**Kick-off: sample-collecting rover for a student team**

A university team has ordered one remote-controlled, Mars-style rover with wheels, an arm and cameras. It will enter a contest held in an outdoor rock yard. We build one a year, to order, and the students must be able to repair it with hand tools.

The operators sit on campus and see only what the cameras send over the mobile phone network.

**What it must do**
- Collect stones of 20 to 80 mm, up to 150 g each, and carry five of them.
- Pick them from the ground up to 400 mm ahead of the front wheels.
- Drive at 0.8 m/s on the level and climb slopes of 20 degrees.
- Keep every wheel on the ground with one of them on an 80 mm stone.
- Clear 150 mm under the body.
- Give the operators a main view from at least 750 mm above the ground.
- Run for one hour on a 14.8 V supply, which suits the team's chargers.

**Limits**
- The contest rules fix the starting box: 1 m x 1 m x 0.5 m high. The rover must leave it without help.
- Mass ready to drive: 15 kg at most.
- Dry sand, gravel and dust. No rain.

**Safety**
- A stop button on the rover cuts every drive, and releasing it starts nothing.
- With the drives cut, the arm and cameras stay where they are and the rover stands still, on slopes up to 20 degrees.

**Cost**
- 12,000 US dollars for parts and outside work, without our own hours. No tooling can be paid off on a single rover.

Processes and suppliers are open.

# The design

## What the yard and the box ask

- Slope: 15 kg on 20 degrees pulls back with 15 x 9.81 x sin 20 = 50 N. On four wheels of 85 mm radius that is 1.07 N m each, before the drag of sand.
- Arm: 150 g held 718 mm from the shoulder is 1.06 N m. With its own weight, the stretched arm comes to an estimated 4.8 N m.
- Box: a view from 750 mm must start from under 500 mm.

## Design decisions

**1. Four wheels that follow the ground.** A rigid frame lifts a wheel on an 80 mm stone. Six wheels would cure that, but two more wheels and gearmotors add 2 x (450 + 375) g = 1.65 kg before legs and brackets, which uses up most of the mass margin. I take two rockers, tied by a bar across the back that turns about a lengthwise pin. The stone tilts one side by asin(80/500) = 9.2 degrees, and the bar shares that as 4.6 degrees a rocker. Each has about 16. A gear differential would need a box in the middle of the body, where the batteries go.

**2. Steering by skidding.** Steered wheels need four more drives. Track (485) and wheelbase (500) are nearly equal, so turning on the spot asks about 0.7 x 37 N x 250/242.5 x 0.085 m = 2.3 N m a wheel. That is over the rated 1.6 N m but under the 5 N m peak, so turns must be short.

**3. Motors along the legs.** A motor in line with its axle would reach 115 mm inward and leave about 100 mm between left and right for stones to pass. Laid along the leg behind a 2:1 bevel pair, the motors leave about 250 mm. The 220 rpm gearmotor then gives 110 rpm, or 0.98 m/s. A cover on the motor's mount and a plate behind the bevel wheel shut in each pair, with about 245 mm left between the covers' screws. The pinion's hub has a bearing of its own, so less of the tooth force reaches the gearbox shaft. Both wheel bearings sit in one bore, 47 mm apart.

**4. A body hung between two rails.** Tubes of 30 x 20 x 2 carry the rocker pins, a sheet tray and a 5 mm front deck. The batteries hang in a well under the tray. Its straps are the body's lowest point, 170 mm up. The cover is plastic, so the modem's aerials work inside it.

**5. Screws move the arm.** A standard metal-geared servo lasts at 1.1 N m, far below 4.8, and would need gearing and a brake at the shoulder. Linear actuators with lead screws can hold without power. One of 200 N, rated at half that, gives 100 N x 33 mm = 3.3 N m at the end of its stroke, with the arm 12 degrees below level. At 8 degrees, where the controller stops the arm, it gives 100 N x 37 mm = 3.7 N m. Both are too little, so there are two, and the table rates them at the stroke's end. They are slow: about 10 degrees a second.

**6. Yaw by gear and friction.** The turntable swings 270 degrees, from the right flank to past the bin. A servo drives its toothed rim at 4:1. A spring-loaded ring adds 0.3 x 270 N x 25 mm = 2.03 N m of drag to hold it without power. A spring of 180 N would hold the stretched arm only to about 16 degrees across the slope.

**7. A mast that folds back.** A telescope would need several nested stages to rise from under 500 mm, with camera leads that follow. A single 20 mm tube on a hinge folds back beside the cover, and one 300 N actuator raises it.

**8. Two cupped jaws.** One servo closes both through meshing teeth. At 35 degrees a jaw the tips stand 110 mm apart, enough for an 80 mm stone. The bin is 151 x 97 mm inside. A round 150 g stone is about 47 mm across, so six places fit.

## Torque at each axis

| Axis | Needed, N m | Rated / peak, N m |
|---|---|---|
| Wheel, on the slope | 1.07 plus sand | 1.6 / 5 |
| Yaw, across 20 degrees | 4.8 x sin 20 = 1.6 | 2.2 / 10.1 |
| Shoulder | 4.8 | 6.6 / 13.3 |
| Elbow | about 1.6 | 2.2 / 4.5 |
| Wrist pitch | about 0.6 | 1.1 / 2.2 |
| Wrist roll | under 0.2 | 1.1 / 3.2 |
| Mast | about 2.3 | 4.05 / 8.1 |
| Pan, tilt | under 0.1 | 0.35 / 0.94 |

- Scoop: 0.35 N m over two 58 mm levers closes each shell with 3 N, against a 1.5 N stone.
- Yaw bearings, 45 mm apart: 4.8 / 0.045 = 107 N each.
- Sideways, the shoulder eye's 12.6 mm square shank takes the yaw's peak: 10.1 N m / 327 mm³ = 31 MPa, against a yield of about 240.

## Power, stop and leads

- Two 14.8 V, 5 Ah packs hold 148 Wh. Each has its own fuse and ideal diode, so neither charges the other.
- The stop button drops the relays of all drives, and resting contacts short the wheel motors. Computer, modem and cameras stay on, so the operators still see.
- A controller closes one loop for each pair of actuators and stops both if one fails to answer. It stops the shoulder at 8 degrees below level, short of the actuators' end at 12: there the open jaws of the folded hand would reach about 9 mm into the ground.
- Moving bundles are clipped beside their grommets and have slack for the full travel. The hand's leads are tied short, away from the shells.

## Making one rover without tooling

- **Sawn and drilled tube (6063):** rails, legs, differential bar, arm links, mast. Straight lengths with cross holes only.
- **Laser-cut plate (6061):** deck, gussets, drive plates. Seats that must be true are finished on the mill.
- **Laser-cut and bent 5052 sheet, 1.5 mm:** tray, well, bin, tilt bracket, and the flat backplates of the gear covers. The ASA cover is cut flat and bent hot.
- **Sintered PA12:** tower, housings, lugs, palm, jaws, shells, mast fittings, gear covers. Odd shapes cost no tool. Pivots are reamed and bearing seats machined afterwards.
- **Turned or milled aluminium:** hubs, sleeves, motor mounts, tube eyes. The toothed turntable is 7075, hobbed and hard anodised.
- **Turned 420 stainless, hardened and ground:** axles and rocker pins.
- **Bought:** model-truck wheels, gearmotors, bevel gears, servos, actuators, bearings, cameras, computer, modem, drivers, batteries. The control board is made to order.

## Order of assembly

1. Join rear beam, rails and cross rod, then hang the differential bar.
2. Build each drive aside: bearings and axle in the sleeve, plates and leg, backplate and bevel wheel, then the motor on its mount, and the gear cover last. One dowel sits in a round hole and one in a slot, so a small error in their spacing can't jam them.
3. Fit the legs to the hubs, pin the rockers to the rails, and trim the body level with the two links. Fit the wheels.
4. Rivet on the tray, then fit boards, the battery well from below, and the switches.
5. Build the yaw unit on the deck while its end screw can be reached from underneath, then bolt the deck down.
6. Fit arm, mast and leads. The cover goes on last.

For charging, four screws release the well downward. Four more release the cover.

## Check against the brief

- **Starting box:** met, folded to 886 x 577 x 474 mm. The rover drives out folded, and then its own actuator raises the mast.
- **Mass, 15 kg:** to be tested. The budget is 12 kg, but the pieces add up to an estimated 12.9 kg without leads and wheel brakes.
- **Speed:** met, 0.98 m/s at the motor's rated speed.
- **20 degree climb:** torque is enough on firm ground, 1.07 of 1.6 N m a wheel. The 0.53 N m left covers 25 N of sand drag in all. Drag and grip in loose sand are to be tested; more drag than that needs a slower gearmotor.
- **80 mm stone:** met, 4.6 of 16 degrees used.
- **Clearance:** met, 170 mm under the body. The drives at the axles hang lower.
- **Reach:** met, about 470 mm ahead of the tyres, with the shoulder 8 degrees below level.
- **Stones:** sizes met, and the count for round stones. Five that are 80 mm long would have to pile up in the bin; that and digging in packed gravel are to be tested.
- **View:** met, at least 830 mm at every tilt.
- **One hour at 14.8 V:** to be tested. With 80 % of the 148 Wh used, the packs last about 70 minutes at 100 W, my estimate of the mean load without wheel brakes.
- **Phone network:** to be tested in the yard.
- **Stop button:** met as wired; the controller's restart logic is to be tested.
- **Standing still when stopped:** missed on slopes. Shorted motors let the rover creep on 20 degrees, at an estimated 0.15 m/s. I accepted this to save four wheel brakes, but a stopped rover mustn't roll into anyone. Before release, the wheels need brakes that close without power, which the model still lacks. Still to be worked out is the brakes' room beside the gear covers, and beside the rails at full rocker swing. The friction ring holds the stretched arm across 20 degrees, with 2.03 N m against 1.64, and leaves the yaw servo 4.18 - 2.03 = 2.15 N m to turn it. Both need a friction between 0.25 and 0.37 at the ring, which is to be tested with dust on it. Shoulder, elbow, wrist pitch and mast rely on their actuators' screws, the mast's against 2.3 N m / 27 mm = 85 N. The maker has to confirm that none runs back under its load without power. Wrist roll, scoop, pan and tilt have only the friction of their servos' gears, which is to be tested.
- **Dust:** to be tested. The arm's bushes have no seals. Open bevel gears would take in sand and could catch a finger, so each pair has a cover. Its joints aren't sealed, and at the motor mount's two rounded edges gaps up to 4 mm high let in grains of about 2 mm. A strip of foam has to fill each gap before the rover runs in sand, which the model still lacks. The cover comes off with two screws for cleaning.
- **Repair with hand tools:** met for wheels, gearmotors, actuators and boards, which are held by screws, nuts, clips and cable ties. Drive plates, rocker hubs and the fittings of arm and mast are bonded, so the team needs these as ready-glued spares, still to be listed.
- **Cost:** not costed. Bought wheels and actuators, stock tube, bent sheet and sintered nylon serve it, but parts and outside work must be priced against the 12,000 dollars before release.

design.py (build123d, millimetres) builds the pieces and their assembly, and ends with product, the parts list, where each made piece names the folder of its shop programs. Its other words: bodies: what moves as one, the first standing still; joins: how the copies of a body hold; joints: a tree, each at 0 in the pose drawn; stops: copies that meet at the end of a range; loops: pins that close a linkage; couples: gears, screws, belts and cables; rolls: how it runs on the floor; cables: drawn only; order: each copy with the way it comes from, and how far; show: about six seconds of the product at work; along: threaded on before the wire is fixed; carries: the load of its use; yearly: how many are made in a year; spec: the ratings, loads, sizes and flows of such a product; drives: what moves each axis; tools: tool points with their payload. Part 1 of 5:

FILE: design.py
"""Four-wheel sample-return rover with rockers, a differential bar, a folding camera mast and an arm with a scoop."""

import math
from collections import defaultdict

from build123d import *


# The front is +y. Sizes named _X are distances from the rover's middle plane.

# Wheels
TYRE_D, TYRE_W, TREAD, TREAD_ROWS = 170, 92, 3.5, 22
TRACK, WHEELBASE = 485, 500
RIM_D, RIM_W, RIM_WEB = 100, 84, 4
HEX_AF, HEX_L = 17, 14  # the 17 mm wheel hexagon of 1/8 model trucks
AXLE_D, AXLE_NECK, AXLE_END, AXLE_THREAD = 8, 10.5, 17, 13

# Stock and screws
ALUMINIUM, TUBING, SHEET_METAL, STAINLESS = "aluminium 6061-T6", "aluminium 6063-T6", "aluminium 5052-H32", "stainless steel 420"
GEAR_ALLOY = "aluminium 7075-T6"
TUBE, TUBE_WALL, TUBE_R = 16, 1.5, 1
LEG_WALL, MAST_WALL = 2, 1
PLATE, SHEET, BEND_R = 3, 1.5, 1.5
CLEAR = {3: 3.4, 4: 4.5, 5: 5.5, 6: 6.6}
PITCH = {3: 0.5, 4: 0.7, 5: 0.8, 6: 1, 8: 1.25, 10: 1.5}
PILOT, RIVET_HOLE, CLINCH_HOLE, LEAD_IN = 2.3, 3.3, 5.4, 0.4  # for 2.9 tapping screws, 3.2 rivets and M4 clinch nuts
PLAY, RAW_PLAY, GLUE_GAP = 0.1, 0.4, 0.04  # RAW_PLAY: where a sintered face or the bore of a tube is left as it comes
# Ball bearings: bore, outside, width, flange, flange thickness
WHEEL_BEARING = (8, 16, 5, 18, 1.1)
ROCKER_BEARING = (12, 24, 6, 26.5, 1.5)
SLEW_BEARING = (25, 37, 7, 40, 1.5)
YAW_BEARING = (17, 30, 7, 32.5, 1.5)
ROLL_BEARING = (25, 32, 4, 34, 1)
PINION_BEARING = (15, 21, 4, 21, 0)
PRESS, SEAT_PRESS = 0.04, 0.01  # interference of a bearing in nylon and in metal; each is also shut in by its flange or a shoulder, and its shaft
WHEEL_SEAT, ROCKER_SEAT, SLEW_SEAT = WHEEL_BEARING[1] - SEAT_PRESS, ROCKER_BEARING[1] - SEAT_PRESS, SLEW_BEARING[1] - PRESS
ROLL_BORE, ROLL_JOURNAL, PINION_SEAT = ROLL_BEARING[1] - PRESS, ROLL_BEARING[0] + SEAT_PRESS, PINION_BEARING[1] - SEAT_PRESS
YAW_SEAT = YAW_BEARING[1] - SEAT_PRESS
# A spacer between two inner rings: its wall, and the collar that keeps it in line until the shaft is in
SPACER_WALL, SPACER_COLLAR = 1.75, (1.5, 5.5)

# Frame
PIVOT_Z = 225
RAIL_W, RAIL_H, RAIL_WALL, RAIL_R, RAIL_X = 30, 20, 2, 2, 137
RAIL_IN, RAIL_OUT, FLOOR_Z = RAIL_X - RAIL_W / 2, RAIL_X + RAIL_W / 2, PIVOT_Z + RAIL_H / 2
COVER_W, COVER_L, COVER_H, COVER_R, COVER_TAB = 290, 410, 105, 2, 22
REAR_Y, FRONT_Y = -COVER_L / 2, 322
CROSS_ROD_D, CROSS_ROD_BORE, CROSS_ROD_SOCKET, CROSS_ROD_THREAD = HEX_AF / math.cos(math.radians(30)), 12.5, 6, 23  # hexagon bar, over its corners
BEAM, BEAM_THREAD, TRAY_THREAD, BEAM_SCREWS = 20, 12, 10, (-80, -30, 30, 80)
BEAM_ENDS = (-5, 5)  # two screws at each end keep the beam from turning under the bar
RAIL_PLUG_L, RAIL_PLUG_H = RAIL_W - 2 * RAIL_WALL - RAW_PLAY, RAIL_H - 2 * RAIL_WALL - RAW_PLAY
BEAM_Y = REAR_Y + BEAM / 2
TRAY_W, TRAY_L, TRAY_LIP, SIDE_LIP, FRONT_LIP = 286.6, 402, 36, 260, 236
TRAY_Z = FLOOR_Z + SHEET
TRAY_RIVETS = (-175, -148, 148, 185)
COVER_SCREWS, LIP_HOLE_Z = (-110, 100), 19  # uneven, so that the cover goes on one way only
# The stop button and the master switch stand on a raised part of the tray's left lip, in a window of the cover
STOP_BUTTON_AT = (-55, 41)
MASTER_SWITCH_AT, PANEL, PANEL_H, WINDOW, WINDOW_H = (50, STOP_BUTTON_AT[1]), (-84, 70), 64, (-76, 62), 58
COVER_RIVET_X, COVER_RIVETS = 131, (18, 54, 90)
GROMMET_HOLE, GROMMET_BORE, GROMMET_D = 20, 15, 24
ARM_GROMMET_X, FLOOR_GROMMETS = 102, {"mast": (-80, 183), "yaw": (60, 184)}
# A P-clip on a spacer grips each bundle that moves, beside its grommet. Bore of the clip, and place of its screw in the tray
CLIP_T, CLIP_W, CLIP_BORES, CLIP_SPACER, HANGER = 1.2, 10, {"Leg": 7, "Arm": 11, "Mast": 11}, 12, 20
CLIP_REACH = {name: bore / 2 + CLIP_T + 5 for name, bore in CLIP_BORES.items()}
LEG_CLIPS, ARM_CLIP = [(s * 108, CLIP_REACH["Leg"]) for s in (-1, 1)], (ARM_GROMMET_X + CLIP_REACH["Arm"], 186)
MAST_CLIP = (-110, FLOOR_GROMMETS["mast"][1] - CLIP_REACH["Mast"])
WELL_W, WELL_L, WELL_DEEP, WELL_FLANGE, WELL_SEAM = 142.2, 164, 63, 18, 0.3
WELL_SCREWS = [(x, y * (WELL_L / 2 + 11)) for x in (-55, 55) for y in (-1, 1)]
BATTERY, BATTERY_Y, STRAP_W, STRAP_T, STRAP_X = (138, 47, 48), 40, 20, 1.5, (-38, 38)
BATTERY_PAD, PAD_SQUEEZED = (3, 130, 28), 2.1  # foam under the packs and at their ends
DECK_T, DECK_W, DECK_REAR, DECK_BOLTS, SOCKET_WAY = 5, 388, 208, (222, 308), 13
DECK_Z = FLOOR_Z + DECK_T
BIN_W, BIN_L, BIN_H, BIN_AT = 154, 100, 55, (10, 266)
BIN_SCREWS = [(x, y) for x in (-63, 63) for y in (-36, 36)]

# Rockers
LEG_X = 177
LEG_SLOPE = math.degrees(math.atan2(PIVOT_Z - TYRE_D / 2, WHEELBASE / 2))
LEG_REACH = math.hypot(PIVOT_Z - TYRE_D / 2, WHEELBASE / 2)
INNER_X, OUTER_X = LEG_X - TUBE / 2 - PLATE, LEG_X + TUBE / 2 + PLATE
GUSSET_BOLTS, DRIVE_BOLTS, LEG_END = (46, 74), (56, 96), 7  # from the pivot, from the axle
LEG_TOP = GUSSET_BOLTS[0] - LEG_END
LEG_L = LEG_REACH - DRIVE_BOLTS[0] + LEG_END - LEG_TOP
LEG_HOLES = {4: [r - LEG_TOP for r in GUSSET_BOLTS], 5: [LEG_REACH - s - LEG_TOP for s in DRIVE_BOLTS]}
DRUM_D, SPIGOT_D = 34, 30
DRUM_X = RAIL_OUT + 1 + ROCKER_BEARING[4]
DRUM_L, ROCKER_HUB_L = INNER_X - DRUM_X, OUTER_X - DRUM_X
# The pin, tightened to 20 N m, clamps both inner rings, their spacer, a bush and the rail's inner wall against the cross rod; its own shoulder stays free
ROCKER_PIN_X = RAIL_IN - CROSS_ROD_SOCKET + 1
ROCKER_PIN_L = OUTER_X + ROCKER_BEARING[4] - ROCKER_PIN_X
RAIL_BUSH_D, RAIL_BUSH_L = ROCKER_BEARING[0] + 2 * SPACER_WALL, DRUM_X - ROCKER_BEARING[4] - RAIL_IN - RAIL_WALL
ROCKER_PIN_D, ROCKER_PIN_THREAD, ROCKER_PIN_RELIEF, ROCKER_PIN_HEAD, ROCKER_PIN_FACE = 11.98, 15, 3, 6, 15.5
STOP_R, STOP_POST, STOP_POST_L, STOP_SLOT = 30, 12, 45, 13  # a post, borne by both walls of the rail, in a slot of the gusset

# Wheel drives: a planetary gearmotor in line with the leg turns a covered 2:1 bevel pair
MOTOR_D, GEARBOX_L, CAN_L, ENCODER_L, MOTOR_SHAFT, MOTOR_BOSS, MOTOR_PCD = 36, 33, 50, 12, 20, 22, 28
MOTOR_FACE, MOTOR_OFFSET, MOUNT_T, MOUNT_BORE, MOUNT_PILOT = 46, 22, 19, 18.5, 3
MOUNT_AT, MOUNT_SCREWS, MOUNT_THREAD = MOTOR_FACE - MOUNT_T / 2, (-5.5, 5.5), 9.2
DOWEL, DOWEL_L, DOWEL_FIT, MOUNT_DOWELS, KEY_WAY = 3, 10, 0.02, (-6, 6), 6  # the dowels are tight in the mount and slide into the plate
DOWEL_SLOT_L, DOWEL_SLOT_W = 4, DOWEL + 2 * DOWEL_FIT  # the dowel nearer the axle sets the pinion's distance; the other only holds its line, in a slot
ROUND_DOWEL_AT, SLOT_DOWEL_AT = [(MOUNT_AT + u, 0) for u in MOUNT_DOWELS]
MOTOR_X, MOTOR_L = INNER_X - MOTOR_OFFSET, GEARBOX_L + CAN_L + ENCODER_L
BEVEL_MODULE, PINION_TEETH, CROWN_TEETH, BEVEL_FACE, SET_SCREW_AT = 1.5, 16, 32, 8, 35.5
TAIL, TIE_AT = 24, 66
# A sleeve through both drive plates holds both wheel bearings in one bore, the outer one inside the wheel
SLEEVE_D, SLEEVE_L, SLEEVE_FLANGE, SLEEVE_LIP = 20, 50, 24, 1.5
SLEEVE_X = INNER_X - SLEEVE_LIP
AXLE_SHIM = 0.5  # one at each bearing, picked to set backlash and end float
CROWN_NOSE, CROWN_HUB, AXLE_FLAT, END_THREAD, END_WASHER = 9, 16, 3, 8.5, (3.2, 9, 0.8)
CROWN_X, AXLE_NECK_X = [x + side * (WHEEL_BEARING[4] + PLAY + AXLE_SHIM) for x, side in ((SLEEVE_X, -1), (SLEEVE_X + SLEEVE_L, 1))]
AXLE_X = MOTOR_X + CROWN_NOSE + 0.2  # short of the bevel wheel's nose, so that the end screw draws the wheel against the end of the flat
AXLE_L = TRACK / 2 + AXLE_END - AXLE_X
# A cover on the motor mount shuts in the bevel pair; the backplate behind the bevel wheel closes it and keeps its rim in line
GEAR_COVER_R, GEAR_COVER_WALL, GEAR_COVER_TONGUE, GEAR_COVER_SCREWS, GEAR_COVER_THREAD = 32.5, 2, 24, (-4, 4), 5
GEAR_COVER_Z = MOTOR_X - MOTOR_D / 2

# Differential
BAR_L, BAR_Y, BAR_BOLTS, BAR_SWING, LINK_X = 355, -235, (-19, 19), 25, 170
PLUG, PLUG_L, BAR_BUSH = TUBE - 2 * TUBE_WALL - RAW_PLAY, 52, (8, 10, 7.5, 15)
BLOCK_W, BLOCK_SCREWS, BLOCK_THREAD = 28, (-9, 9), 12
BLOCK_L = REAR_Y - BAR_Y - TUBE / 2 - 1.2
BAR_SPACER = 12.7  # keeps the link's bolt from crushing the bar
BALL_D, BALL_W, ROD_END_L, LINK_SPACER, LINK_ROD = 9, 8, 22, 4, 125
LINK_TOP = Vector(LINK_X, BAR_Y - TUBE / 2 - LINK_SPACER - BALL_W / 2, PIVOT_Z)
LINK_FOOT = Vector(LEG_X, -WHEELBASE / 2, TYRE_D / 2) + Vector(0, -TAIL, 0).rotate(Axis.X, LEG_SLOPE)
LINK_L = (LINK_TOP - LINK_FOOT).length

# Standard servo, 25-tooth spline, with its round horn; heights from the underside of its ears
SERVO_L, SERVO_W, SERVO_NOSE, SERVO_UP, SERVO_DOWN, EAR_T, EARS = 40.4, 20, 10.1, 10, 26.7, 2.5, 54.5
SERVO_MID = SERVO_NOSE - SERVO_L / 2
EAR_HOLES = [(SERVO_MID + x * 49.5 / 2, y * 5) for x in (-1, 1) for y in (-1, 1)]
SERVO_ROOM = ((SERVO_NOSE - SERVO_L - 0.3, SERVO_NOSE + 0.3), (-SERVO_W / 2 - 0.3, SERVO_W / 2 + 0.3))
HORN_D, HORN_T, HORN_Z, HORN_R = 20, 4, 16, 7
HORN_HOLES = [(HORN_R, 0), (-HORN_R, 0), (0, HORN_R), (0, -HORN_R)]

# Miniature linear actuators: greatest force and speed (half that force is their rating); pin to pin when drawn in, stroke, width of the motor case
THRUST = {"Shoulder": (200, 8), "Elbow": (200, 8), "Wrist": (80, 6.5), "Mast": (300, 4.8)}
ACTUATORS = {"Shoulder": (168, 100, 18), "Elbow": (208, 140, 18), "Wrist": (102, 50, 15), "Mast": (118, 50, 18)}
PAIRED = ("Shoulder", "Wrist")  # these work two abreast, and so are of the kind that reports position and current
ROD_D, CASE_FROM, CASE_TO, EYE_PIN = 8, 8, 46, 4

# Pivots of arm and mast: an eye with two bushes in a fork
EYE_R, EYE_NECK, EYE_SHANK, EYE_BOLTS, MAIN_PIN, EYE_BUSH = 9, 12, 30, (21, 35), 6, (6, 8, 6, 12)
EYE_SHOULDER, EYE_FILLET, EYE_CHAMFER = EYE_NECK - 1, 1.5, 0.8  # the tube ends short of the fillet at the shank's root
FORK_GAP, FORK_W, LUG_W, LUG_R, LUG_GAP, SOCKET = 18.4, 28.4, 21, 5, ROD_D + RAW_PLAY, TUBE + RAW_PLAY

# Arm: x runs along each link, y along its pins
YAW_AT, ARM_YAW = (170, 260), 27
YAW_SWING = (-175, 95)  # from back along the right flank to past the bin; near the mast the elbow must be fully folded
SHOULDER_Z, UPPER_ARM, UPPER_ARM_RISE = 365, 385, 46
FOREARM, FOREARM_OFFSET, ELBOW_FOLD = 155, 28, 134
WRIST_PITCH, JAW_OPEN = 16, 22
SHOULDER_SWING, ELBOW_SWING, WRIST_SWING, JAW_WIDE = (-12, 108), (0, 150), 58, 35  # what the actuators' strokes give
SHOULDER_LOW = -8  # the controller stops the shoulder here, so that the folded hand stays off the ground
ARM_TIES, ARM_LEADS_Y, FOREARM_TIES, HAND_LEADS_Y = (72, 245), 13.6, (72, 113), 9.6
# A metal sleeve, screwed to the deck and passing through it, holds both yaw bearings in one bore. Heights from the deck's top
HOUSING_BORE, YAW_SLEEVE_Z, YAW_FLANGE, YAW_FLATS = 35, (-27.5, 21.5), 60, 44
YAW_SLEEVE_D, YAW_SLEEVE_SCREWS = HOUSING_BORE - PLAY / 2, [(x, y) for x in (-13, 13) for y in (-21, 21)]
HOUSING_D, HOUSING_H, HOUSING_FOOT = 45, YAW_SLEEVE_Z[1], 5.5
HOUSING_SCREWS = [(x, y) for x in (-19, 19) for y in (-46, 46)]
# An end screw draws the spindle's shoulder against both inner rings and their spacer; the spindle ends short of its washer
SPINDLE_SHORT, SPINDLE_SHOULDER, SPINDLE_THREAD, SPINDLE_WASHER = 0.3, 1.5, 12.5, (6.6, 22, 2)
SPINDLE_Z = DECK_Z + YAW_SLEEVE_Z[0] - YAW_BEARING[4] + SPINDLE_SHORT
SPINDLE_L = DECK_Z + YAW_SLEEVE_Z[1] + YAW_BEARING[4] - SPINDLE_Z
# The yaw servo stands on a shelf of the housing, and its pinion turns the turntable's toothed rim
YAW_MODULE, YAW_PINION, YAW_WHEEL, YAW_BACKLASH, YAW_PINION_T = 1, 20, 80, 0.15, 6
YAW_RATIO, YAW_CENTRES = YAW_WHEEL / YAW_PINION, YAW_MODULE * (YAW_WHEEL + YAW_PINION) / 2
SHELF_Z, SHELF_W, SHELF_L = 11.5, 29, 90
YAW_EARS = [(y, x - YAW_CENTRES) for x, y in EAR_HOLES]
BARREL_D, BARREL_Z, GROOVE_D, GROOVE_FLOOR, RING_T, RING_KEY = 59, (SHELF_Z, 23.5), 55, 15, 4, 6
WAVE_FREE, WAVE_FITTED, WAVE_NEWTONS, RING_FRICTION = 11, 5.5, 270, 0.3
YAW_DRAG = RING_FRICTION * WAVE_NEWTONS * (HOUSING_D + GROOVE_D) / 4 / 1000  # N m
PEG_D, PEG_L, PEG_R, PEG_ANGLE = 4, 10, 34, -50  # a peg in the turntable meets a lug of the housing at both ends of the swing
TABLE_D, TABLE_T, TABLE_PILOT = YAW_MODULE * (YAW_WHEEL + 2), 5, 36
TABLE_Z = SPINDLE_Z + SPINDLE_L + SPINDLE_SHOULDER + TABLE_T
TOWER, TOWER_H, TOWER_FOOT, TOWER_FOOT_D, TOWER_BRIM = 42, 70, 5.5, 70, 5
TOWER_SCREWS = [(x, y) for x in (-9, 9) for y in (-28, 28)] + [(-28, 0)]
TOWER_RIB_W, TOWER_RIB_H, TOWER_VENT, TOWER_VENT_AT = 28, 32, 7, (8, 58)
TOWER_CLIP, TAB_T = (-TOWER / 2 - 7, 52), 5  # the screw of the clip that leads the arm's bundle round with the tower
# A guard on the housing shuts in rim, pinion and servo; its collar stands under the brim of the tower's foot
GUARD_WALL, GUARD_ROOF, GUARD_GAP, GUARD_LUG = 2, 1.5, 0.7, 4
GUARD_D, GUARD_H = TABLE_D + 3 + 2 * GUARD_WALL, TABLE_Z - DECK_Z + GUARD_GAP + GUARD_ROOF
BRIM_Z = TOWER_FOOT - GUARD_ROOF
SHOULDER_H = SHOULDER_Z - TABLE_Z
SHOULDER_BASE_PIN, SHOULDER_ROD_PIN, SHOULDER_PAIR = (40, -40), (216, -22), 10.2  # from the shoulder
PAIR_CHEEK = 3.5  # each shoulder actuator's eye lies between a tongue and a cheek
PAIR_W = 2 * (SHOULDER_PAIR + PAIR_CHEEK) + LUG_GAP
ELBOW_BASE_PIN, HORN_L, HORN_ANGLE = (108, 22), 72, 162
ELBOW_ROD_PIN = (HORN_L * math.cos(math.radians(HORN_ANGLE)), HORN_L * math.sin(math.radians(HORN_ANGLE)))
LUG_L, LUG_BOLTS = 30, (-9, 9)
WRIST_BASE_PIN, WRIST_CRANK, WRIST_PAIR = (27, 48), 28, 18.5
FOREARM_FROM, SOCKET_TO, SOCKET_BOLTS = 4, 46, (13, 40)
HORN_ROOT = 30  # how far the elbow's horns run along the forearm's socket
STALK_AT, STALK_H, STALK_SCREWS, LENS_Y = 98, 28, (-6, 6), 22
# The hand runs in two bearings of its own; two screw heads in the servo's horn turn its hub. Lengths from the servo's seat
ROLL_SEAT, ROLL_D, ROLL_FLANGE, ROLL_SHOULDERS, LEAD_SLOT = 39.5, 40, 3.5, (15, 26), 9
ROLL_SCREWS = [(y, z) for y in (-18.5, 18.5) for z in (-11, 11)]
ROLL_HUB_FROM, ROLL_COLLAR, ROLL_SHIM, DOG_HOLE, DOG_ANGLE = 12.5, 27, 1, 5.6, 45
ROLL_HUB_TO = ROLL_SHOULDERS[1] + ROLL_BEARING[4] + ROLL_SHIM + PLAY + 1
PALM_SCREWS, PALM_THREAD = [(0, 8.5), (0, -8.5), (-8.5, 0)], 7
HAND_LEAD_R = HAND_LEADS_Y - TUBE / 2
WRIST_TIE, WRIST_LEAD_R = 14, ROLL_D / 2 + HAND_LEAD_R
WRIST_LEAD_ANGLES, PALM_TIE, PALM_TIE_W = (0, 9, 18), (11, -8), 7  # where the leads lie under the ties
PALM_L, PALM_W, PALM_BACK, PALM_FACE, PALM_WALL = 68, 56, -19, 11, 2.5
JAW_AT, JAW_MODULE, JAW_TEETH, JAW_T, JAW_PIN_L = 48, 1.5, 20, 9, 24
JAW_R, JAW_Y = JAW_MODULE * JAW_TEETH / 2, PALM_FACE + HORN_Z
CHEEK_Y, CHEEK_SCREWS = JAW_Y + JAW_T + 0.4, [(9, 6), (20, 21)]
SHELL_AT, SHELL_SIZE, SHELL_WALL, SHELL_HOLE, SHELL_PITCH = 58, (33, 26), 1.6, 3, 7.5
SHELL_SCREWS, SHELL_SCREW_UP, SHELL_GAP = (-7, 7), 8, 0.2
SCOOP_CAMERA_SIZE, SCOOP_CAMERA_AT, SCOOP_CAMERA_TOE, SCOOP_CAMERA_SCREWS = (14, 20, 20), (36, -38), 25, (-6, 6)  # it looks between the shells

# Mast: it folds back beside the cover, above the swing of the differential bar. The head looks along its own x
MAST_AT, MAST_HINGE_Z, MAST_D, MAST_SLEEVE = (-170, 232), 330, 20, 25
MAST_FROM, MAST_TO = 16, 482  # from the hinge
MAST_FOOT_PIN, MAST_LUG_PIN, MAST_ACTUATOR_X, MAST_FOLD = (20, 28), (20, 147), -12, 90
MAST_BOLTS, MAST_SOCKET = (24, 39, 159, 466), MAST_D + RAW_PLAY
CAP_SOCKET, CAP_SLIT, PINCH_W, PINCH_AT, PINCH_BOLTS = 35, 2, 12, 17.5, (-11, 11)
STAY_UP, STAY_SCREW, STAY_T = 317, -29, 5
FOOT_T, FOOT_SCREWS = 5.5, [(-18, -17), (13, -17), (-18, 42), (13, 42)]
CRADLE, CRADLE_W, WEB_T = (-85, -70), 18, 10
PAN_OFFSET, PAN_EARS_Z, CAP_SKIRT, CAP_SEAT, CAP_D = 31, 816.5, 23, 19, 44
TILT_AT, TILT_H = 12, 38  # ahead of the pan axis, above the pan horn
CAMERA_TILT, TILT_SWING, PAN_SWING = 23, (-60, 30), 170
YOKE_FLOOR, YOKE_BACK, BRACKET_NEAR, BRACKET_L, BRACKET_H = 8.5, 27, -23, 38, 16
BRACKET_FAR, BRACKET_SCREWS = YOKE_BACK + 0.3, (-10, 14)
CAMERAS_Y = 80  # far enough out to pass the cap and its pinch bolts at every pan and tilt
CAMERA_SIZE, CAMERA_AT, CAMERA_SCREWS = (16, 48, 80), (28, CAMERAS_Y, -3), (-25, 25)
WEBCAM_SIZE, WEBCAM_AT, WEBCAM_SCREWS = (24, 34, 28), (28, CAMERAS_Y, -59), (-8, 8)
EXTENDER_SIZE, EXTENDER_UP = (17, 22, 54), 394

# Electronics under the cover: size, place on the tray and fixing holes
BOARD_SIZE, BOARD_AT, BOARD_T, STANDOFF_H = (252, 94), (0, -144), 1.6, 8
BOARD_HOLES = [(x, y) for x in (-120, 120) for y in (-41, 41)] + [(-34, -15), (35, 31)]
DRIVER_SIZE, DRIVER_AT, DRIVER_HOLES = (48, 70), (108, -55), [(x, y) for x in (-20, 20) for y in (-31, 31)]
REGULATOR_SIZE, REGULATOR_AT, REGULATOR_HOLES = (32, 44), (104, 52), [(-12, -18), (12, 18)]
COMPUTER_SIZE, COMPUTER_AT, COMPUTER_HOLES = (104, 66, 36), (-12, 136), [(x, y) for x in (-42, 42) for y in (-24, 24)]
MODEM_SIZE, MODEM_AT, MODEM_HOLES = (48, 74, 25), (68, 134), [(0, -28), (0, 28)]
USB_HUB_SIZE, USB_HUB_AT, USB_HUB_HOLES = (30, 64, 16), (-100, 122), [(0, -24), (0, 24)]
# Sockets of the control board, from its middle
PLUGS = {"rear battery": (-62, 30), "front battery": (-40, 30), "master": (-12, 22), "left driver": (27, 33), "right driver": (61, 33), "6 V feed": (95, 33), "6 V": (113, -29),
         "left outputs": (-108, 29), "right outputs": (108, 29), "left motors": (-120, 12), "right motors": (120, 12),
         "5 V feed": (-80, -16), "stop": (-84, 35), "left signal": (-56, -42), "right signal": (-41, -42), "usb": (-26, -31)}
CHANNELS = ["scoop", "wrist roll", "left wrist actuator", "right wrist actuator", "elbow actuator", "left shoulder actuator", "right shoulder actuator", "arm yaw", "mast actuator", "pan", "tilt"]
SERVO_BUS_Y = PLUGS["6 V"][1]
PLUGS.update({name: (101 - 11 * (k // 2), SERVO_BUS_Y + 12.5 * (-1) ** k) for k, name in enumerate(CHANNELS[::-1])})

UP = (Align.CENTER, Align.CENTER, Align.MIN)
DOWN = (Align.CENTER, Align.CENTER, Align.MAX)
CUT = Mode.SUBTRACT


# Features. Points across an axis are given by the two other coordinates, in the order x, y, z.

def about(size, middle=0):
    return (middle - size / 2, middle + size / 2)


def shifted(points, by):
    return [(u + by[0], v + by[1]) for u, v in points]


def polar(r, degrees):
    return (r * math.cos(math.radians(degrees)), r * math.sin(math.radians(degrees)))


def across(axis, level):
    return {"X": Plane.YZ.offset(level), "Y": Plane.XZ.offset(-level), "Z": Plane.XY.offset(level)}[axis]


def prism(sketch, axis, ends, mode=Mode.ADD):
    """The sketch, extruded along the axis from one end to the other."""
    way = {"X": (1, 0, 0), "Y": (0, 1, 0), "Z": (0, 0, 1)}[axis]
    extrude(across(axis, min(ends)) * sketch, amount=abs(ends[1] - ends[0]), dir=way, mode=mode)


def block(x, y, z, r=0, mode=Mode.ADD):
    """A box between limits, its upright edges rounded to r."""
    with BuildSketch() as plan:
        with Locations((sum(x) / 2, sum(y) / 2)):
            size = abs(x[1] - x[0]), abs(y[1] - y[0])
            RectangleRounded(*size, r) if r else Rectangle(*size)
    prism(plan.sketch, "Z", z, mode)


def boss(d, axis, points, ends, mode=Mode.ADD):
    with BuildSketch() as rounds:
        with Locations(*points):
            Circle(d / 2)
    prism(rounds.sketch, axis, ends, mode)


def holes(d, axis, points, ends, lead=0):
    """Round holes, with a lead-in at both mouths if lead is given."""
    boss(d, axis, points, ends, CUT)
    for level, inward in ((min(ends), 1), (max(ends), -1)) if lead else ():
        countersink(d, axis, points, level, inward, lead)


def countersink(d, axis, points, level, inward, lead=LEAD_IN):
    into = inward * (-1 if axis == "Y" else 1)
    with Locations(*[across(axis, level).location * Pos(u, v) * Rot(0 if into > 0 else 180, 0, 0) for u, v in points]):
        Cone(d / 2 + lead, d / 2, lead, align=UP, mode=CUT)


def blind_hole(d, axis, points, level, inward, depth, core=None, beyond=0):
    """Drilled holes with the drill's point; under a reamer or tap a smaller core goes on beyond them."""
    core, into = core or d, inward * (-1 if axis == "Y" else 1)
    with Locations(*[across(axis, level).location * Pos(u, v) * Rot(0 if into > 0 else 180, 0, 0) for u, v in points]):
        Cylinder(d / 2, depth, align=UP, mode=CUT)
        Cylinder(core / 2, depth + beyond, align=UP, mode=CUT)
        with Locations((0, 0, depth + beyond)):
            Cone(core / 2, 0, 0.3 * core, align=UP, mode=CUT)


def blind_thread(m, axis, points, level, inward, depth):
    """Tapped holes, drilled two pitches deeper."""
    blind_hole(m, axis, points, level, inward, depth, m - PITCH[m], 2 * PITCH[m])


def outline(*corners):
    """A polygon; a corner with a third figure is rounded to that radius."""
    with BuildSketch() as shape:
        area = sum(a[0] * b[1] - b[0] * a[1] for a, b in zip(corners, corners[1:] + corners[:1]))
        Polygon(*[c[:2] for c in (corners if area > 0 else corners[::-1])], align=None)
        for c in corners:
            if len(c) > 2:
                fillet(shape.vertices().sort_by_distance((c[0], c[1], 0))[0], c[2])
    return shape.sketch


def belt(*rounds):
    """The outline of a belt laid anticlockwise round circles (u, v, radius)."""
    normals = [math.degrees(math.atan2(b[1] - a[1], b[0] - a[0]) - math.acos((a[2] - b[2]) / math.dist(a[:2], b[:2]))) for a, b in zip(rounds, rounds[1:] + rounds[:1])]
    on = lambda c, angle: shifted([polar(c[2], angle)], c)[0]
    with BuildSketch() as shape:
        with BuildLine():
            for k, c in enumerate(rounds):
                ThreePointArc(on(c, normals[k - 1]), on(c, normals[k - 1] + (normals[k] - normals[k - 1]) % 360 / 2), on(c, normals[k]))
                Line(on(c, normals[k]), on(rounds[(k + 1) % len(rounds)], normals[k]))
        make_face()
    return shape.sketch


def turned(*corners, mode=Mode.ADD):
    """A profile of (radius, z) corners, revolved about z."""
    revolve(Plane.XZ * outline(*corners), Axis.Z, mode=mode)


def hexagon(af, ends, mode=Mode.ADD):
    with BuildSketch() as flats:
        RegularPolygon(af / 2, 6, major_radius=False)
    prism(flats.sketch, "Z", ends, mode)


def box_section(w, h, wall, r):
    with BuildSketch() as section:
        RectangleRounded(w, h, r)
        Rectangle(w - 2 * wall, h - 2 * wall, mode=CUT)
    return section.sketch


def fold(start, outward, toward, span, leg, r=BEND_R):
    """A square bend with its flange. start: where the bend begins, on the outside; leg: the flange's height over that face."""
    with BuildSketch() as section:
        with Locations((0, r + SHEET)):
            Circle(r + SHEET)
            Circle(r, mode=CUT)
        Rectangle(r + SHEET, r + SHEET, align=(Align.MIN, Align.MIN), mode=Mode.INTERSECT)
        with Locations((r, r + SHEET)):
            Rectangle(SHEET, leg - r - SHEET, align=(Align.MIN, Align.MIN))
    extrude(Plane(start, outward, Vector(outward).cross(Vector(toward))) * section.sketch, amount=span / 2, both=True)


def square_socket(axis, middle, mouth, floor):
    """A pocket for the square tube, with a lead-in."""
    inward = math.copysign(1, floor - mouth)
    squares = [across(axis, level) * outline(*shifted([(u * side / 2, v * side / 2) for u, v in ((-1, -1), (1, -1), (1, 1), (-1, 1))], middle))
               for level, side in ((mouth, SOCKET + 1.2), (mouth + 0.6 * inward, SOCKET), (floor, SOCKET))]
    loft(squares, ruled=True, mode=CUT)


def tooth(module, teeth, backlash):
    """Corners (along, across) of one involute tooth of 20 degrees, from the wheel's centre."""
    pitch = module * teeth / 2
    base, root, tip = pitch * math.cos(math.radians(20)), pitch - 1.25 * module, pitch + module
    involute = lambda r: math.sqrt(max(r * r / base**2 - 1, 0)) - math.acos(min(base / r, 1))
    half = lambda r: math.degrees((math.pi * module / 2 - backlash / 2) / (2 * pitch) + involute(pitch) - involute(r))
    radii = [root - 0.5, max(base, pitch - module), pitch - 0.3 * module, pitch + 0.35 * module, tip]
    return [polar(r, -half(r)) for r in radii] + [polar(r, half(r)) for r in radii[::-1]]


def spur_wheel(module, teeth, backlash):
    """Outline of a spur wheel, with a tooth on x."""
    c = tooth(module, teeth, backlash)
    with BuildSketch() as one:
        with BuildLine():
            Polyline(c[1], c[0], c[9], c[8])
            ThreePointArc(c[1], c[2], c[4])
            ThreePointArc(c[4], (module * (teeth / 2 + 1), 0), c[5])
            ThreePointArc(c[5], c[7], c[8])
        make_face()
    with BuildSketch() as wheel:
        Circle(module * (teeth / 2 - 1.25))
        with PolarLocations(0, teeth):
            add(one.sketch)
    return wheel.sketch


def rocker_angle(bar):
    """The right rocker's angle when the bar stands at this one."""
    pivot, low, high = Vector(0, 0, PIVOT_Z), -30, 30
    top = (LINK_TOP - pivot).rotate(Axis.Y, bar)
    for _ in range(40):
        middle = (low + high) / 2
        low, high = (middle, high) if ((LINK_FOOT - pivot).rotate(Axis.X, middle) - top).length < LINK_L else (low, middle)
    return low


GUSSET_HOLES = [polar(r, a) for r in GUSSET_BOLTS for a in (-LEG_SLOPE, 180 + LEG_SLOPE)]
ROCKER_RANGE = [rocker_angle(-BAR_SWING), rocker_angle(BAR_SWING)]  # three degrees more would bring the motors against the rails
TRAY_STANDOFFS = (shifted(BOARD_HOLES, BOARD_AT) + [(s * x, y) for s in (1, -1) for x, y in shifted(DRIVER_HOLES, DRIVER_AT)]
                  + [p for s in (1, -1) for p in shifted(REGULATOR_HOLES, (s * REGULATOR_AT[0], REGULATOR_AT[1]))])
TRAY_SCREWS = shifted(COMPUTER_HOLES, COMPUTER_AT) + shifted(MODEM_HOLES, MODEM_AT) + shifted(USB_HUB_HOLES, USB_HUB_AT)
DECK_THREADS = shifted(HOUSING_SCREWS + YAW_SLEEVE_SCREWS, YAW_AT) + shifted(FOOT_SCREWS, MAST_AT) + shifted(BIN_SCREWS, BIN_AT)


# Frame and cover

def make_right_rail():
    """Along y, with the rocker's pivot at the origin."""
    with BuildPart() as rail:
        prism(box_section(RAIL_W, RAIL_H, RAIL_WALL, RAIL_R), "Y", (REAR_Y, FRONT_Y))
        holes(ROCKER_BEARING[0], "X", [(0, 0)], (-RAIL_W, 0))
        holes(RAIL_BUSH_D, "X", [(0, 0)], (0, RAIL_W))
        holes(CLEAR[4], "X", [(BEAM_Y + y, 0) for y in BEAM_ENDS], about(RAIL_W))
        holes(STOP_POST, "X", [(STOP_R, 0)], (0, RAIL_W))
        holes(CLEAR[6], "X", [(STOP_R, 0)], (-RAIL_W, 0))
        holes(CLEAR[4], "Z", [(0, y) for y in DECK_BOLTS], (0, RAIL_H))
        holes(SOCKET_WAY, "Z", [(0, y) for y in DECK_BOLTS], (-RAIL_H, 0))  # the deck's nuts sit inside the rail
        holes(RIVET_HOLE, "Z", [(0, y) for y in TRAY_RIVETS], (0, RAIL_H))
    return rail.part


def make_left_rail():
    with BuildPart() as rail:
        add(make_right_rail())
        mirror(about=Plane.YZ, mode=Mode.REPLACE)
    return rail.part


def make_rail_plug():  # fills the rail's rear end, where the beam's screws pass
    with BuildPart() as plug:
        block(about(BEAM), about(RAIL_PLUG_H), (0, RAIL_PLUG_L), r=1)
        holes(CLEAR[4], "Z", [(y, 0) for y in BEAM_ENDS], (0, RAIL_PLUG_L))
    return plug.part


def make_rear_beam():
    with BuildPart() as beam:
        Box(2 * RAIL_IN, BEAM, BEAM)
        for side in (1, -1):
            blind_thread(4, "X", [(y, 0) for y in BEAM_ENDS], side * RAIL_IN, -side, BEAM_THREAD)
        blind_thread(4, "Z", [(x, 0) for x in BEAM_SCREWS], BEAM / 2, -1, TRAY_THREAD)
        holes(CLEAR[4], "Y", [(x, 0) for x in BLOCK_SCREWS], about(BEAM))
    return beam.part


def make_cross_rod():  # ties the two rocker pins together; a spanner holds it while they are tightened
    with BuildPart() as rod:
        hexagon(HEX_AF, about(2 * RAIL_IN))
        for side in (1, -1):
            blind_thread(10, "Z", [(0, 0)], side * RAIL_IN, -side, CROSS_ROD_THREAD)
            holes(CROSS_ROD_BORE, "Z", [(0, 0)], (side * RAIL_IN, side * (RAIL_IN - CROSS_ROD_SOCKET)))
    return rod.part


def make_tray():
    x, y = TRAY_W / 2 - BEND_R - SHEET, TRAY_L / 2 - BEND_R - SHEET
    with BuildPart() as tray:
        block(about(TRAY_W), about(TRAY_L), (0, SHEET), r=3)
        block(about(WELL_W - 4), about(WELL_L), (0, SHEET), r=8, mode=CUT)
        for side in (1, -1):
            block((side * x, side * TRAY_W), about(SIDE_LIP), (0, SHEET), mode=CUT)
            for end in (1, -1):  # bend reliefs
                block((side * (x - 1), side * TRAY_W), (end * SIDE_LIP / 2, end * (SIDE_LIP / 2 + 2)), (0, SHEET), mode=CUT)
            block((side * FRONT_LIP / 2, side * (FRONT_LIP / 2 + 2)), (y - 1, TRAY_L), (0, SHEET), mode=CUT)
            fold((side * x, 0, 0), (side, 0, 0), (0, 0, 1), SIDE_LIP, TRAY_LIP)
        block(about(FRONT_LIP), (y, TRAY_L), (0, SHEET), mode=CUT)
        fold((0, y, 0), (0, 1, 0), (0, 0, 1), FRONT_LIP, TRAY_LIP)
        left_lip = (-TRAY_W / 2, SHEET - TRAY_W / 2)
        prism(outline((PANEL[0], TRAY_LIP), (PANEL[1], TRAY_LIP), (PANEL[1], PANEL_H, 5), (PANEL[0], PANEL_H, 5)), "X", left_lip)
        holes(22.3, "X", [STOP_BUTTON_AT], left_lip)
        holes(12.2, "X", [MASTER_SWITCH_AT], left_lip)
        holes(GROMMET_HOLE, "X", [(0, LIP_HOLE_Z)], about(TRAY_W))
        holes(CLINCH_HOLE, "X", [(v, LIP_HOLE_Z) for v in COVER_SCREWS], about(TRAY_W))
        holes(GROMMET_HOLE, "Y", [(ARM_GROMMET_X, LIP_HOLE_Z)], (y, TRAY_L))
        holes(GROMMET_HOLE, "Z", FLOOR_GROMMETS.values(), (0, SHEET))
        holes(CLINCH_HOLE, "Z", [*LEG_CLIPS, ARM_CLIP, MAST_CLIP, *WELL_SCREWS], (0, SHEET))
        holes(RIVET_HOLE, "Z", [(s * RAIL_X, v) for s in (1, -1) for v in TRAY_RIVETS], (0, SHEET))
        holes(CLEAR[4], "Z", [(u, BEAM_Y) for u in BEAM_SCREWS], (0, SHEET))
        holes(4.2, "Z", TRAY_STANDOFFS, (0, SHEET))  # M3 clinch standoffs
        holes(CLEAR[3], "Z", TRAY_SCREWS, (0, SHEET))
    return tray.part


def make_battery_well():  # it shuts the tray's opening, and comes off downward with both packs for charging
    x, y, turn = WELL_W / 2 - BEND_R, WELL_L / 2 - BEND_R, BEND_R + SHEET
    end_wall, rod_z = WELL_W - 2 * WELL_SEAM, WELL_DEEP - RAIL_H / 2
    with BuildPart() as well:
        block((-x, x), (1 - y, y - 1), (0, SHEET))
        block((1 - x, x - 1), (-y, y), (0, SHEET))
        for side in (1, -1):
            fold((side * x, 0, 0), (side, 0, 0), (0, 0, 1), 2 * y - 2, 2 * turn)
            block((side * WELL_W / 2, side * (WELL_W / 2 + SHEET)), about(WELL_L), (turn + 1, WELL_DEEP - WELL_SEAM))
            fold((0, side * y, 0), (0, side, 0), (0, 0, 1), 2 * x - 2, 2 * turn)
            block(about(end_wall), (side * WELL_L / 2, side * (WELL_L / 2 + SHEET)), (turn + 1, WELL_DEEP - turn))
            fold((0, side * WELL_L / 2, WELL_DEEP - turn), (0, 0, 1), (0, side, 0), end_wall, WELL_FLANGE)
        prism(belt(*[(0, z, CROSS_ROD_D / 2 + 0.5) for z in (rod_z, 2 * WELL_DEEP)]), "X", about(2 * WELL_W), CUT)  # round the cross rod
        holes(CLEAR[4], "Z", WELL_SCREWS, (WELL_DEEP - SHEET, WELL_DEEP))
        with BuildSketch():  # slots for the straps; they drain the well too
            with Locations(*[(u, s * BATTERY_Y + e * (BATTERY[1] + STRAP_T) / 2) for u in STRAP_X for s in (1, -1) for e in (1, -1)]):
                SlotOverall(STRAP_W + 4, 3)
        extrude(amount=SHEET, mode=CUT)
    return well.part


def make_cover():
    """One sheet, bent hot; the tabs of the sides are riveted behind the end walls. The origin is under the middle of its rim."""
    turn = COVER_R + SHEET
    x, y = COVER_W / 2 - turn, COVER_L / 2 - turn
    tab = y - SHEET - 0.04
    with BuildPart() as cover:
        block((-x, x), about(2 * tab), (COVER_H - SHEET, COVER_H))
        block((SHEET - x, x - SHEET), (-y, y), (COVER_H - SHEET, COVER_H))
        for side in (1, -1):
            fold((side * x, 0, COVER_H), (side, 0, 0), (0, 0, -1), 2 * tab, COVER_H, COVER_R)
            fold((0, side * y, COVER_H), (0, side, 0), (0, 0, -1), 2 * (x - SHEET), COVER_H, COVER_R)
            for end in (1, -1):
                fold((side * COVER_W / 2, end * tab, (COVER_H - 5) / 2), (0, end, 0), (-side, 0, 0), COVER_H - 5, COVER_TAB, COVER_R)
        holes(RIVET_HOLE, "Y", [(s * COVER_RIVET_X, z) for s in (1, -1) for z in COVER_RIVETS], about(COVER_L))
        holes(CLEAR[4], "X", [(v, LIP_HOLE_Z) for v in COVER_SCREWS], about(COVER_W))
        notch = lambda u: belt((u, -20, GROMMET_D / 2 + 0.5), (u, LIP_HOLE_Z, GROMMET_D / 2 + 0.5))  # the cover lifts off past the cables
        prism(notch(0), "X", (x, COVER_W), CUT)
        prism(outline((WINDOW[0], -1), (WINDOW[1], -1), (WINDOW[1], WINDOW_H, 8), (WINDOW[0], WINDOW_H, 8)), "X", (-COVER_W, -x), CUT)
        prism(notch(ARM_GROMMET_X), "Y", (y, COVER_L), CUT)
    return cover.part


def make_deck():  # carries arm, mast and bin; drawn at its place along y
    with BuildPart() as deck:
        block(about(DECK_W), (DECK_REAR, FRONT_Y), (0, DECK_T), r=8)
        block(about(108, BIN_AT[0]), about(74, BIN_AT[1]), (0, DECK_T), r=12, mode=CUT)  # soil falls through
        block(about(SERVO_W + 2, YAW_AT[0]), about(EARS, YAW_AT[1] - YAW_CENTRES + SERVO_MID), (0, DECK_T), r=2, mode=CUT)  # for the yaw servo and its lead
        holes(HOUSING_BORE + RAW_PLAY, "Z", [YAW_AT], (0, DECK_T))
        holes(CLEAR[4], "Z", [(s * RAIL_X, y) for s in (1, -1) for y in DECK_BOLTS], (0, DECK_T))
        holes(4, "Z", DECK_THREADS, (0, DECK_T))
    return deck.part


def make_sample_bin():
    x, y = BIN_W / 2 - BEND_R - SHEET, BIN_L / 2 - BEND_R - SHEET
    with BuildPart() as tub:
        block((-x, x), (1 - y, y - 1), (0, SHEET))
        block((1 - x, x - 1), (-y, y), (0, SHEET))
        for side in (1, -1):
            fold((side * x, 0, 0), (side, 0, 0), (0, 0, 1), 2 * y - 2, BIN_H)
            fold((0, side * y, 0), (0, side, 0), (0, 0, 1), 2 * x - 2, BIN_H)
        holes(CLEAR[4], "Z", BIN_SCREWS, (0, SHEET))
        holes(8, "Z", [(16 * i, 16 * j + 8) for i in range(-3, 4) for j in range(-2, 2)], (0, SHEET))
        holes(8, "Y", [(16 * i, z) for i in range(-4, 5) for z in (20, 38)], about(BIN_L))
    return tub.part



def make_leg():
    with BuildPart() as leg:
        prism(box_section(TUBE, TUBE, LEG_WALL, TUBE_R), "X", (0, LEG_L))
        for m, places in LEG_HOLES.items():
            holes(CLEAR[m], "Z", [(x, 0) for x in places], about(TUBE))
    return leg.part


def make_rocker_gusset():
    """x points to the front, y up. The ends of the slot are the rocker's stops."""
    spare = math.degrees((STOP_SLOT - STOP_POST) / 2 / STOP_R)
    low, high = -ROCKER_RANGE[1] + spare, -ROCKER_RANGE[0] - spare
    with BuildPart() as gusset:
        prism(belt((*GUSSET_HOLES[3], 9), (*GUSSET_HOLES[2], 9), (*polar(STOP_R, high), 11), (0, 0, 21)), "Z", (0, PLATE))
        with BuildSketch():
            SlotArc(CenterArc((0, 0), STOP_R, low, high - low), STOP_SLOT)
        extrude(amount=PLATE, mode=CUT)
        holes(SPIGOT_D, "Z", [(0, 0)], (0, PLATE))
        holes(CLEAR[4], "Z", GUSSET_HOLES, (0, PLATE))
    return gusset.part


ROCKER_HUB_OUTSIDE = [((SPIGOT_D - GLUE_GAP) / 2 - 0.5, ROCKER_HUB_L), ((SPIGOT_D - GLUE_GAP) / 2, ROCKER_HUB_L - 0.5), ((SPIGOT_D - GLUE_GAP) / 2, DRUM_L), (DRUM_D / 2, DRUM_L), (DRUM_D / 2, 0.5), (DRUM_D / 2 - 0.5, 0)]


def make_rocker_hub():
    with BuildPart() as hub:
        turned((0, 0), (0, ROCKER_HUB_L), *ROCKER_HUB_OUTSIDE)
        holes(ROCKER_SEAT, "Z", [(0, 0)], (0, ROCKER_HUB_L), lead=0.3)
    return hub.part


def make_rail_bush():  # passes the rail's outer wall and seats on the inner one, so that the pin can't crush the rail
    with BuildPart() as bush:
        Cylinder((RAIL_BUSH_D - GLUE_GAP) / 2, RAIL_BUSH_L, align=UP)
        holes(ROCKER_BEARING[0], "Z", [(0, 0)], (0, RAIL_BUSH_L))
    return bush.part


def spacer_sizes(bearing, span):
    """Bore, outside, collar and length of the spacer between two bearings whose flanges lie this far apart."""
    d, outside, width, _, lip = bearing
    return d + PLAY, d + 2 * SPACER_WALL, outside - RAW_PLAY, span - 2 * (width - lip)


def bearing_spacer(bore, outside, collar, length):
    """It is faced to suit its housing, so that the clamping force doesn't pass through the balls."""
    Cylinder(outside / 2, length, align=UP)
    boss(collar, "Z", [(0, 0)], SPACER_COLLAR)
    holes(bore, "Z", [(0, 0)], (0, length))


ROCKER_SPACER, YAW_SPACER = spacer_sizes(ROCKER_BEARING, ROCKER_HUB_L), spacer_sizes(YAW_BEARING, YAW_SLEEVE_Z[1] - YAW_SLEEVE_Z[0])


def make_rocker_spacer():
    with BuildPart() as spacer:
        bearing_spacer(*ROCKER_SPACER)
    return spacer.part

def make_rocker_pin():
    """The end of its shank, which goes into the cross rod, is at z = 0."""
    r, top = ROCKER_PIN_D / 2, ROCKER_PIN_L + 0.5 + ROCKER_PIN_HEAD
    with BuildPart() as pin:
        turned((0, -ROCKER_PIN_THREAD), (4, -ROCKER_PIN_THREAD), (5, 1 - ROCKER_PIN_THREAD), (5, -ROCKER_PIN_RELIEF), (3.9, -ROCKER_PIN_RELIEF), (3.9, 0), (r - 0.3, 0), (r, 0.3),
               (r, ROCKER_PIN_L), (ROCKER_PIN_FACE / 2, ROCKER_PIN_L), (ROCKER_PIN_FACE / 2, ROCKER_PIN_L + 0.5), (0, ROCKER_PIN_L + 0.5))
        hexagon(HEX_AF, (ROCKER_PIN_L + 0.5, top))
    return pin.part


def make_differential_bar():
    with BuildPart() as bar:
        prism(box_section(TUBE, TUBE, TUBE_WALL, TUBE_R), "X", about(BAR_L))
        holes(BAR_BUSH[1] + 0.4, "Y", [(0, 0)], about(TUBE))
        holes(CLEAR[4], "Y", [(-LINK_X, 0), (LINK_X, 0)], about(TUBE))
        holes(CLEAR[4], "Y", [(x, 0) for x in BAR_BOLTS], (-TUBE, 0))
    return bar.part


def make_bar_plug():  # lies inside the bar and carries its bushes
    with BuildPart() as plug:
        block(about(PLUG_L), about(PLUG), (0, PLUG), r=2)
        holes(BAR_BUSH[1], "Z", [(0, 0)], (0, PLUG))
        holes(4, "Z", [(x, 0) for x in BAR_BOLTS], (0, PLUG))
    return plug.part


def make_bar_block():
    with BuildPart() as post:
        block(about(BLOCK_W), about(BEAM), (0, BLOCK_L), r=4)
        holes(6, "Z", [(0, 0)], (0, BLOCK_L))
        blind_thread(4, "Z", [(x, 0) for x in BLOCK_SCREWS], 0, 1, BLOCK_THREAD)
    return post.part


# Wheel drives

def make_drive_plate():
    """The axle is at the origin, and the leg runs along x."""
    r = SLEEVE_D / 2 + 4.5
    with BuildPart() as plate:
        prism(belt((-TAIL, 0, 7), (0, 0, r), (MOUNT_AT, 0, 13), (DRIVE_BOLTS[1], 0, 8), (MOUNT_AT, 0, 13), (0, 0, r)), "Z", (0, PLATE))
        holes(SLEEVE_D, "Z", [(0, 0)], (0, PLATE))
        holes(DOWEL + DOWEL_FIT, "Z", [ROUND_DOWEL_AT], (0, PLATE))
        with BuildSketch():
            with Locations(SLOT_DOWEL_AT):
                SlotOverall(DOWEL_SLOT_L, DOWEL_SLOT_W)
        extrude(amount=PLATE, mode=CUT)
        holes(CLEAR[5], "Z", [(s, 0) for s in DRIVE_BOLTS], (0, PLATE))
        holes(CLEAR[4], "Z", [(-TAIL, 0), *[(MOUNT_AT, v) for v in MOUNT_SCREWS]], (0, PLATE))
    return plate.part


MOTOR_SCREWS = [polar(MOTOR_PCD / 2, 45 + 90 * k) for k in range(4)]
DOWEL_HOLE = DOWEL_L - PLATE + 1


def make_motor_mount():
    """The motor's axis is z, with the pinion's bearing at z = 0; the edge at +x is dowelled and screwed to the inner drive plate."""
    r = MOTOR_D / 2
    with BuildPart() as mount:
        prism(outline((-r, -r, 12), (MOTOR_OFFSET, -r, 3), (MOTOR_OFFSET, r, 3), (-r, r, 12)), "Z", (0, MOUNT_T))
        holes(MOUNT_BORE, "Z", [(0, 0)], (0, MOUNT_T))
        holes(PINION_SEAT, "Z", [(0, 0)], (0, PINION_BEARING[2]))
        countersink(PINION_SEAT, "Z", [(0, 0)], 0, 1, 0.3)
        holes(MOTOR_BOSS + PLAY, "Z", [(0, 0)], (MOUNT_T - MOUNT_PILOT, MOUNT_T))
        holes(CLEAR[3], "Z", MOTOR_SCREWS, (0, MOUNT_T))
        holes(KEY_WAY, "Y", [(0, SET_SCREW_AT - MOTOR_FACE + MOUNT_T)], (-r, 0))  # for the pinion's set screw
        blind_thread(4, "X", [(v, MOUNT_T / 2) for v in MOUNT_SCREWS], MOTOR_OFFSET, -1, MOUNT_THREAD)
        blind_thread(3, "X", [(0, MOUNT_T / 2 + u) for u in GEAR_COVER_SCREWS], -r, 1, GEAR_COVER_THREAD)
        blind_hole(DOWEL - DOWEL_FIT, "X", [(0, MOUNT_T / 2 + u) for u in MOUNT_DOWELS], MOTOR_OFFSET, -1, DOWEL_HOLE, DOWEL - 0.2, 0.5)
    return mount.part


AXLE_STEPS = [x - AXLE_X for x in (CROWN_X, AXLE_NECK_X, TRACK / 2 - HEX_L, TRACK / 2)]  # where flat, journal, neck and hexagon end


def make_axle():  # the wheel's M8 nut draws the rim against the hexagon, and a flat drives the bevel wheel
    r, (flat, journal, neck, face) = AXLE_D / 2, AXLE_STEPS
    with BuildPart() as axle:
        turned((0, 0), (r - 0.5, 0), (r, 0.5), (r, journal), (AXLE_NECK / 2, journal), (AXLE_NECK / 2, neck), (r, neck), (r, AXLE_L - 0.9), (r - 0.9, AXLE_L), (0, AXLE_L))
        hexagon(HEX_AF, (neck, face))
        block(about(AXLE_D), (AXLE_FLAT, AXLE_D), (0, flat), mode=CUT)
        blind_thread(3, "Z", [(0, 0)], 0, 1, END_THREAD)
    return axle.part


def gear_round(r, ends):
    """A disc about the axle, cut short of the motor mount."""
    with BuildSketch() as side:
        Circle(r)
        with Locations((MOTOR_FACE - MOUNT_T - RAW_PLAY, 0)):
            Rectangle(3 * r, 3 * r, align=(Align.MAX, Align.CENTER), mode=Mode.INTERSECT)
    prism(side.sketch, "Z", ends)


def make_gear_backplate():  # lies on the inner drive plate, round the sleeve's flange
    with BuildPart() as back:
        gear_round(GEAR_COVER_R - GEAR_COVER_WALL - RAW_PLAY, (0, SHEET))
        holes(SLEEVE_FLANGE + RAW_PLAY, "Z", [(0, 0)], (0, SHEET))
        holes(CLEAR[4], "Z", [(-TAIL, 0)], (0, SHEET))
    return back.part


def make_gear_cover():
    """The axle is at the origin, and the tongue lies on the motor mount's inner side at z = 0."""
    rim = INNER_X - GEAR_COVER_Z - RAW_PLAY
    with BuildPart() as cover:
        gear_round(GEAR_COVER_R, (-GEAR_COVER_WALL, rim))
        block((0, MOTOR_FACE - 1), about(GEAR_COVER_TONGUE), (-GEAR_COVER_WALL, 0), r=3)
        boss(2 * (GEAR_COVER_R - GEAR_COVER_WALL), "Z", [(0, 0)], (0, rim), CUT)
        holes(CLEAR[3], "Z", [(MOUNT_AT + u, 0) for u in GEAR_COVER_SCREWS], (-GEAR_COVER_WALL, 0))
    return cover.part


SLEEVE_OUTSIDE = [((SLEEVE_D - GLUE_GAP) / 2 - 0.5, SLEEVE_L), ((SLEEVE_D - GLUE_GAP) / 2, SLEEVE_L - 0.5), ((SLEEVE_D - GLUE_GAP) / 2, SLEEVE_LIP), (SLEEVE_FLANGE / 2, SLEEVE_LIP), (SLEEVE_FLANGE / 2, 0)]


def make_axle_sleeve():
    with BuildPart() as sleeve:
        turned((0, 0), (0, SLEEVE_L), *SLEEVE_OUTSIDE)
        holes(WHEEL_SEAT, "Z", [(0, 0)], (0, SLEEVE_L), lead=0.3)
    return sleeve.part


# Arm

def make_yaw_sleeve():  # its flange lies on z = 0
    r, (low, top) = YAW_SLEEVE_D / 2, YAW_SLEEVE_Z
    with BuildPart() as sleeve:
        turned((0, low), (r - 0.5, low), (r, low + 0.5), (r, 0), (YAW_FLANGE / 2, 0), (YAW_FLANGE / 2, HOUSING_FOOT), (r, HOUSING_FOOT), (r, top - 0.5), (r - 0.5, top), (0, top))
        block(about(YAW_FLATS), about(2 * YAW_FLANGE), YAW_SLEEVE_Z, mode=Mode.INTERSECT)
        holes(YAW_SEAT, "Z", [(0, 0)], YAW_SLEEVE_Z, lead=0.3)
        holes(CLEAR[4], "Z", YAW_SLEEVE_SCREWS, (0, HOUSING_FOOT))
    return sleeve.part


def make_yaw_spacer():
    with BuildPart() as spacer:
        bearing_spacer(*YAW_SPACER)
    return spacer.part


def gear_case(ends, less=0, mode=Mode.ADD):
    """The outline that housing and guard share: round the turntable, with a tail for the servo."""
    boss(GUARD_D - 2 * less, "Z", [(0, 0)], ends, mode)
    block(about(SHELF_W - 2 * less), (less - SHELF_L, 0), ends, r=3 - less, mode=mode)


def case_lugs(ends):
    for x, y in HOUSING_SCREWS:
        prism(belt((x, y, 5), (0.6 * x, 0.8 * y, 7)), "Z", ends)


def make_yaw_housing():  # the floor of the gear's case: it sits on the sleeve, and carries servo, wave spring and stop
    peg = math.degrees(math.asin(PEG_D / 2 / PEG_R))
    first, last = [90 + PEG_ANGLE + angle for angle in (YAW_SWING[1] + peg, YAW_SWING[0] + 360 - peg)]
    servo = [u - YAW_CENTRES for u in SERVO_ROOM[0]]
    with BuildSketch() as lug:
        Circle(PEG_R + 4)
        add(outline((0, 0), polar(2 * PEG_R, first), polar(2 * PEG_R, last)), mode=Mode.INTERSECT)
    with BuildPart() as housing:
        gear_case((HOUSING_FOOT, SHELF_Z))
        case_lugs((HOUSING_FOOT, SHELF_Z))
        boss(10, "Z", HOUSING_SCREWS, (0, HOUSING_FOOT))
        boss(BARREL_D, "Z", [(0, 0)], BARREL_Z)
        prism(lug.sketch, "Z", BARREL_Z)
        turned((HOUSING_D / 2, GROOVE_FLOOR), (GROOVE_D / 2, GROOVE_FLOOR), (GROOVE_D / 2, BARREL_Z[1]), (0, BARREL_Z[1]), (0, HOUSING_H), (HOUSING_D / 2, HOUSING_H), mode=CUT)
        for side in (1, -1):  # for the ring's keys
            block(about(RING_KEY + 2 * PLAY), (side * (GROOVE_D / 2 - 1), side * BARREL_D / 2), (GROOVE_FLOOR + WAVE_FITTED - 1, BARREL_Z[1]), mode=CUT)
        holes(HOUSING_BORE, "Z", [(0, 0)], (HOUSING_FOOT, HOUSING_H), lead=LEAD_IN)
        holes(9, "Z", YAW_SLEEVE_SCREWS, (HOUSING_FOOT, HOUSING_FOOT + 3))  # over the heads of the sleeve's screws
        block(SERVO_ROOM[1], servo, (0, SHELF_Z), mode=CUT)
        block(about(4.6), (servo[1], servo[1] + 3), (0, SHELF_Z), mode=CUT)  # way of the servo's lead
        holes(PILOT, "Z", YAW_EARS, (HOUSING_FOOT, SHELF_Z))
        holes(CLEAR[4], "Z", HOUSING_SCREWS, (0, SHELF_Z))
    return housing.part
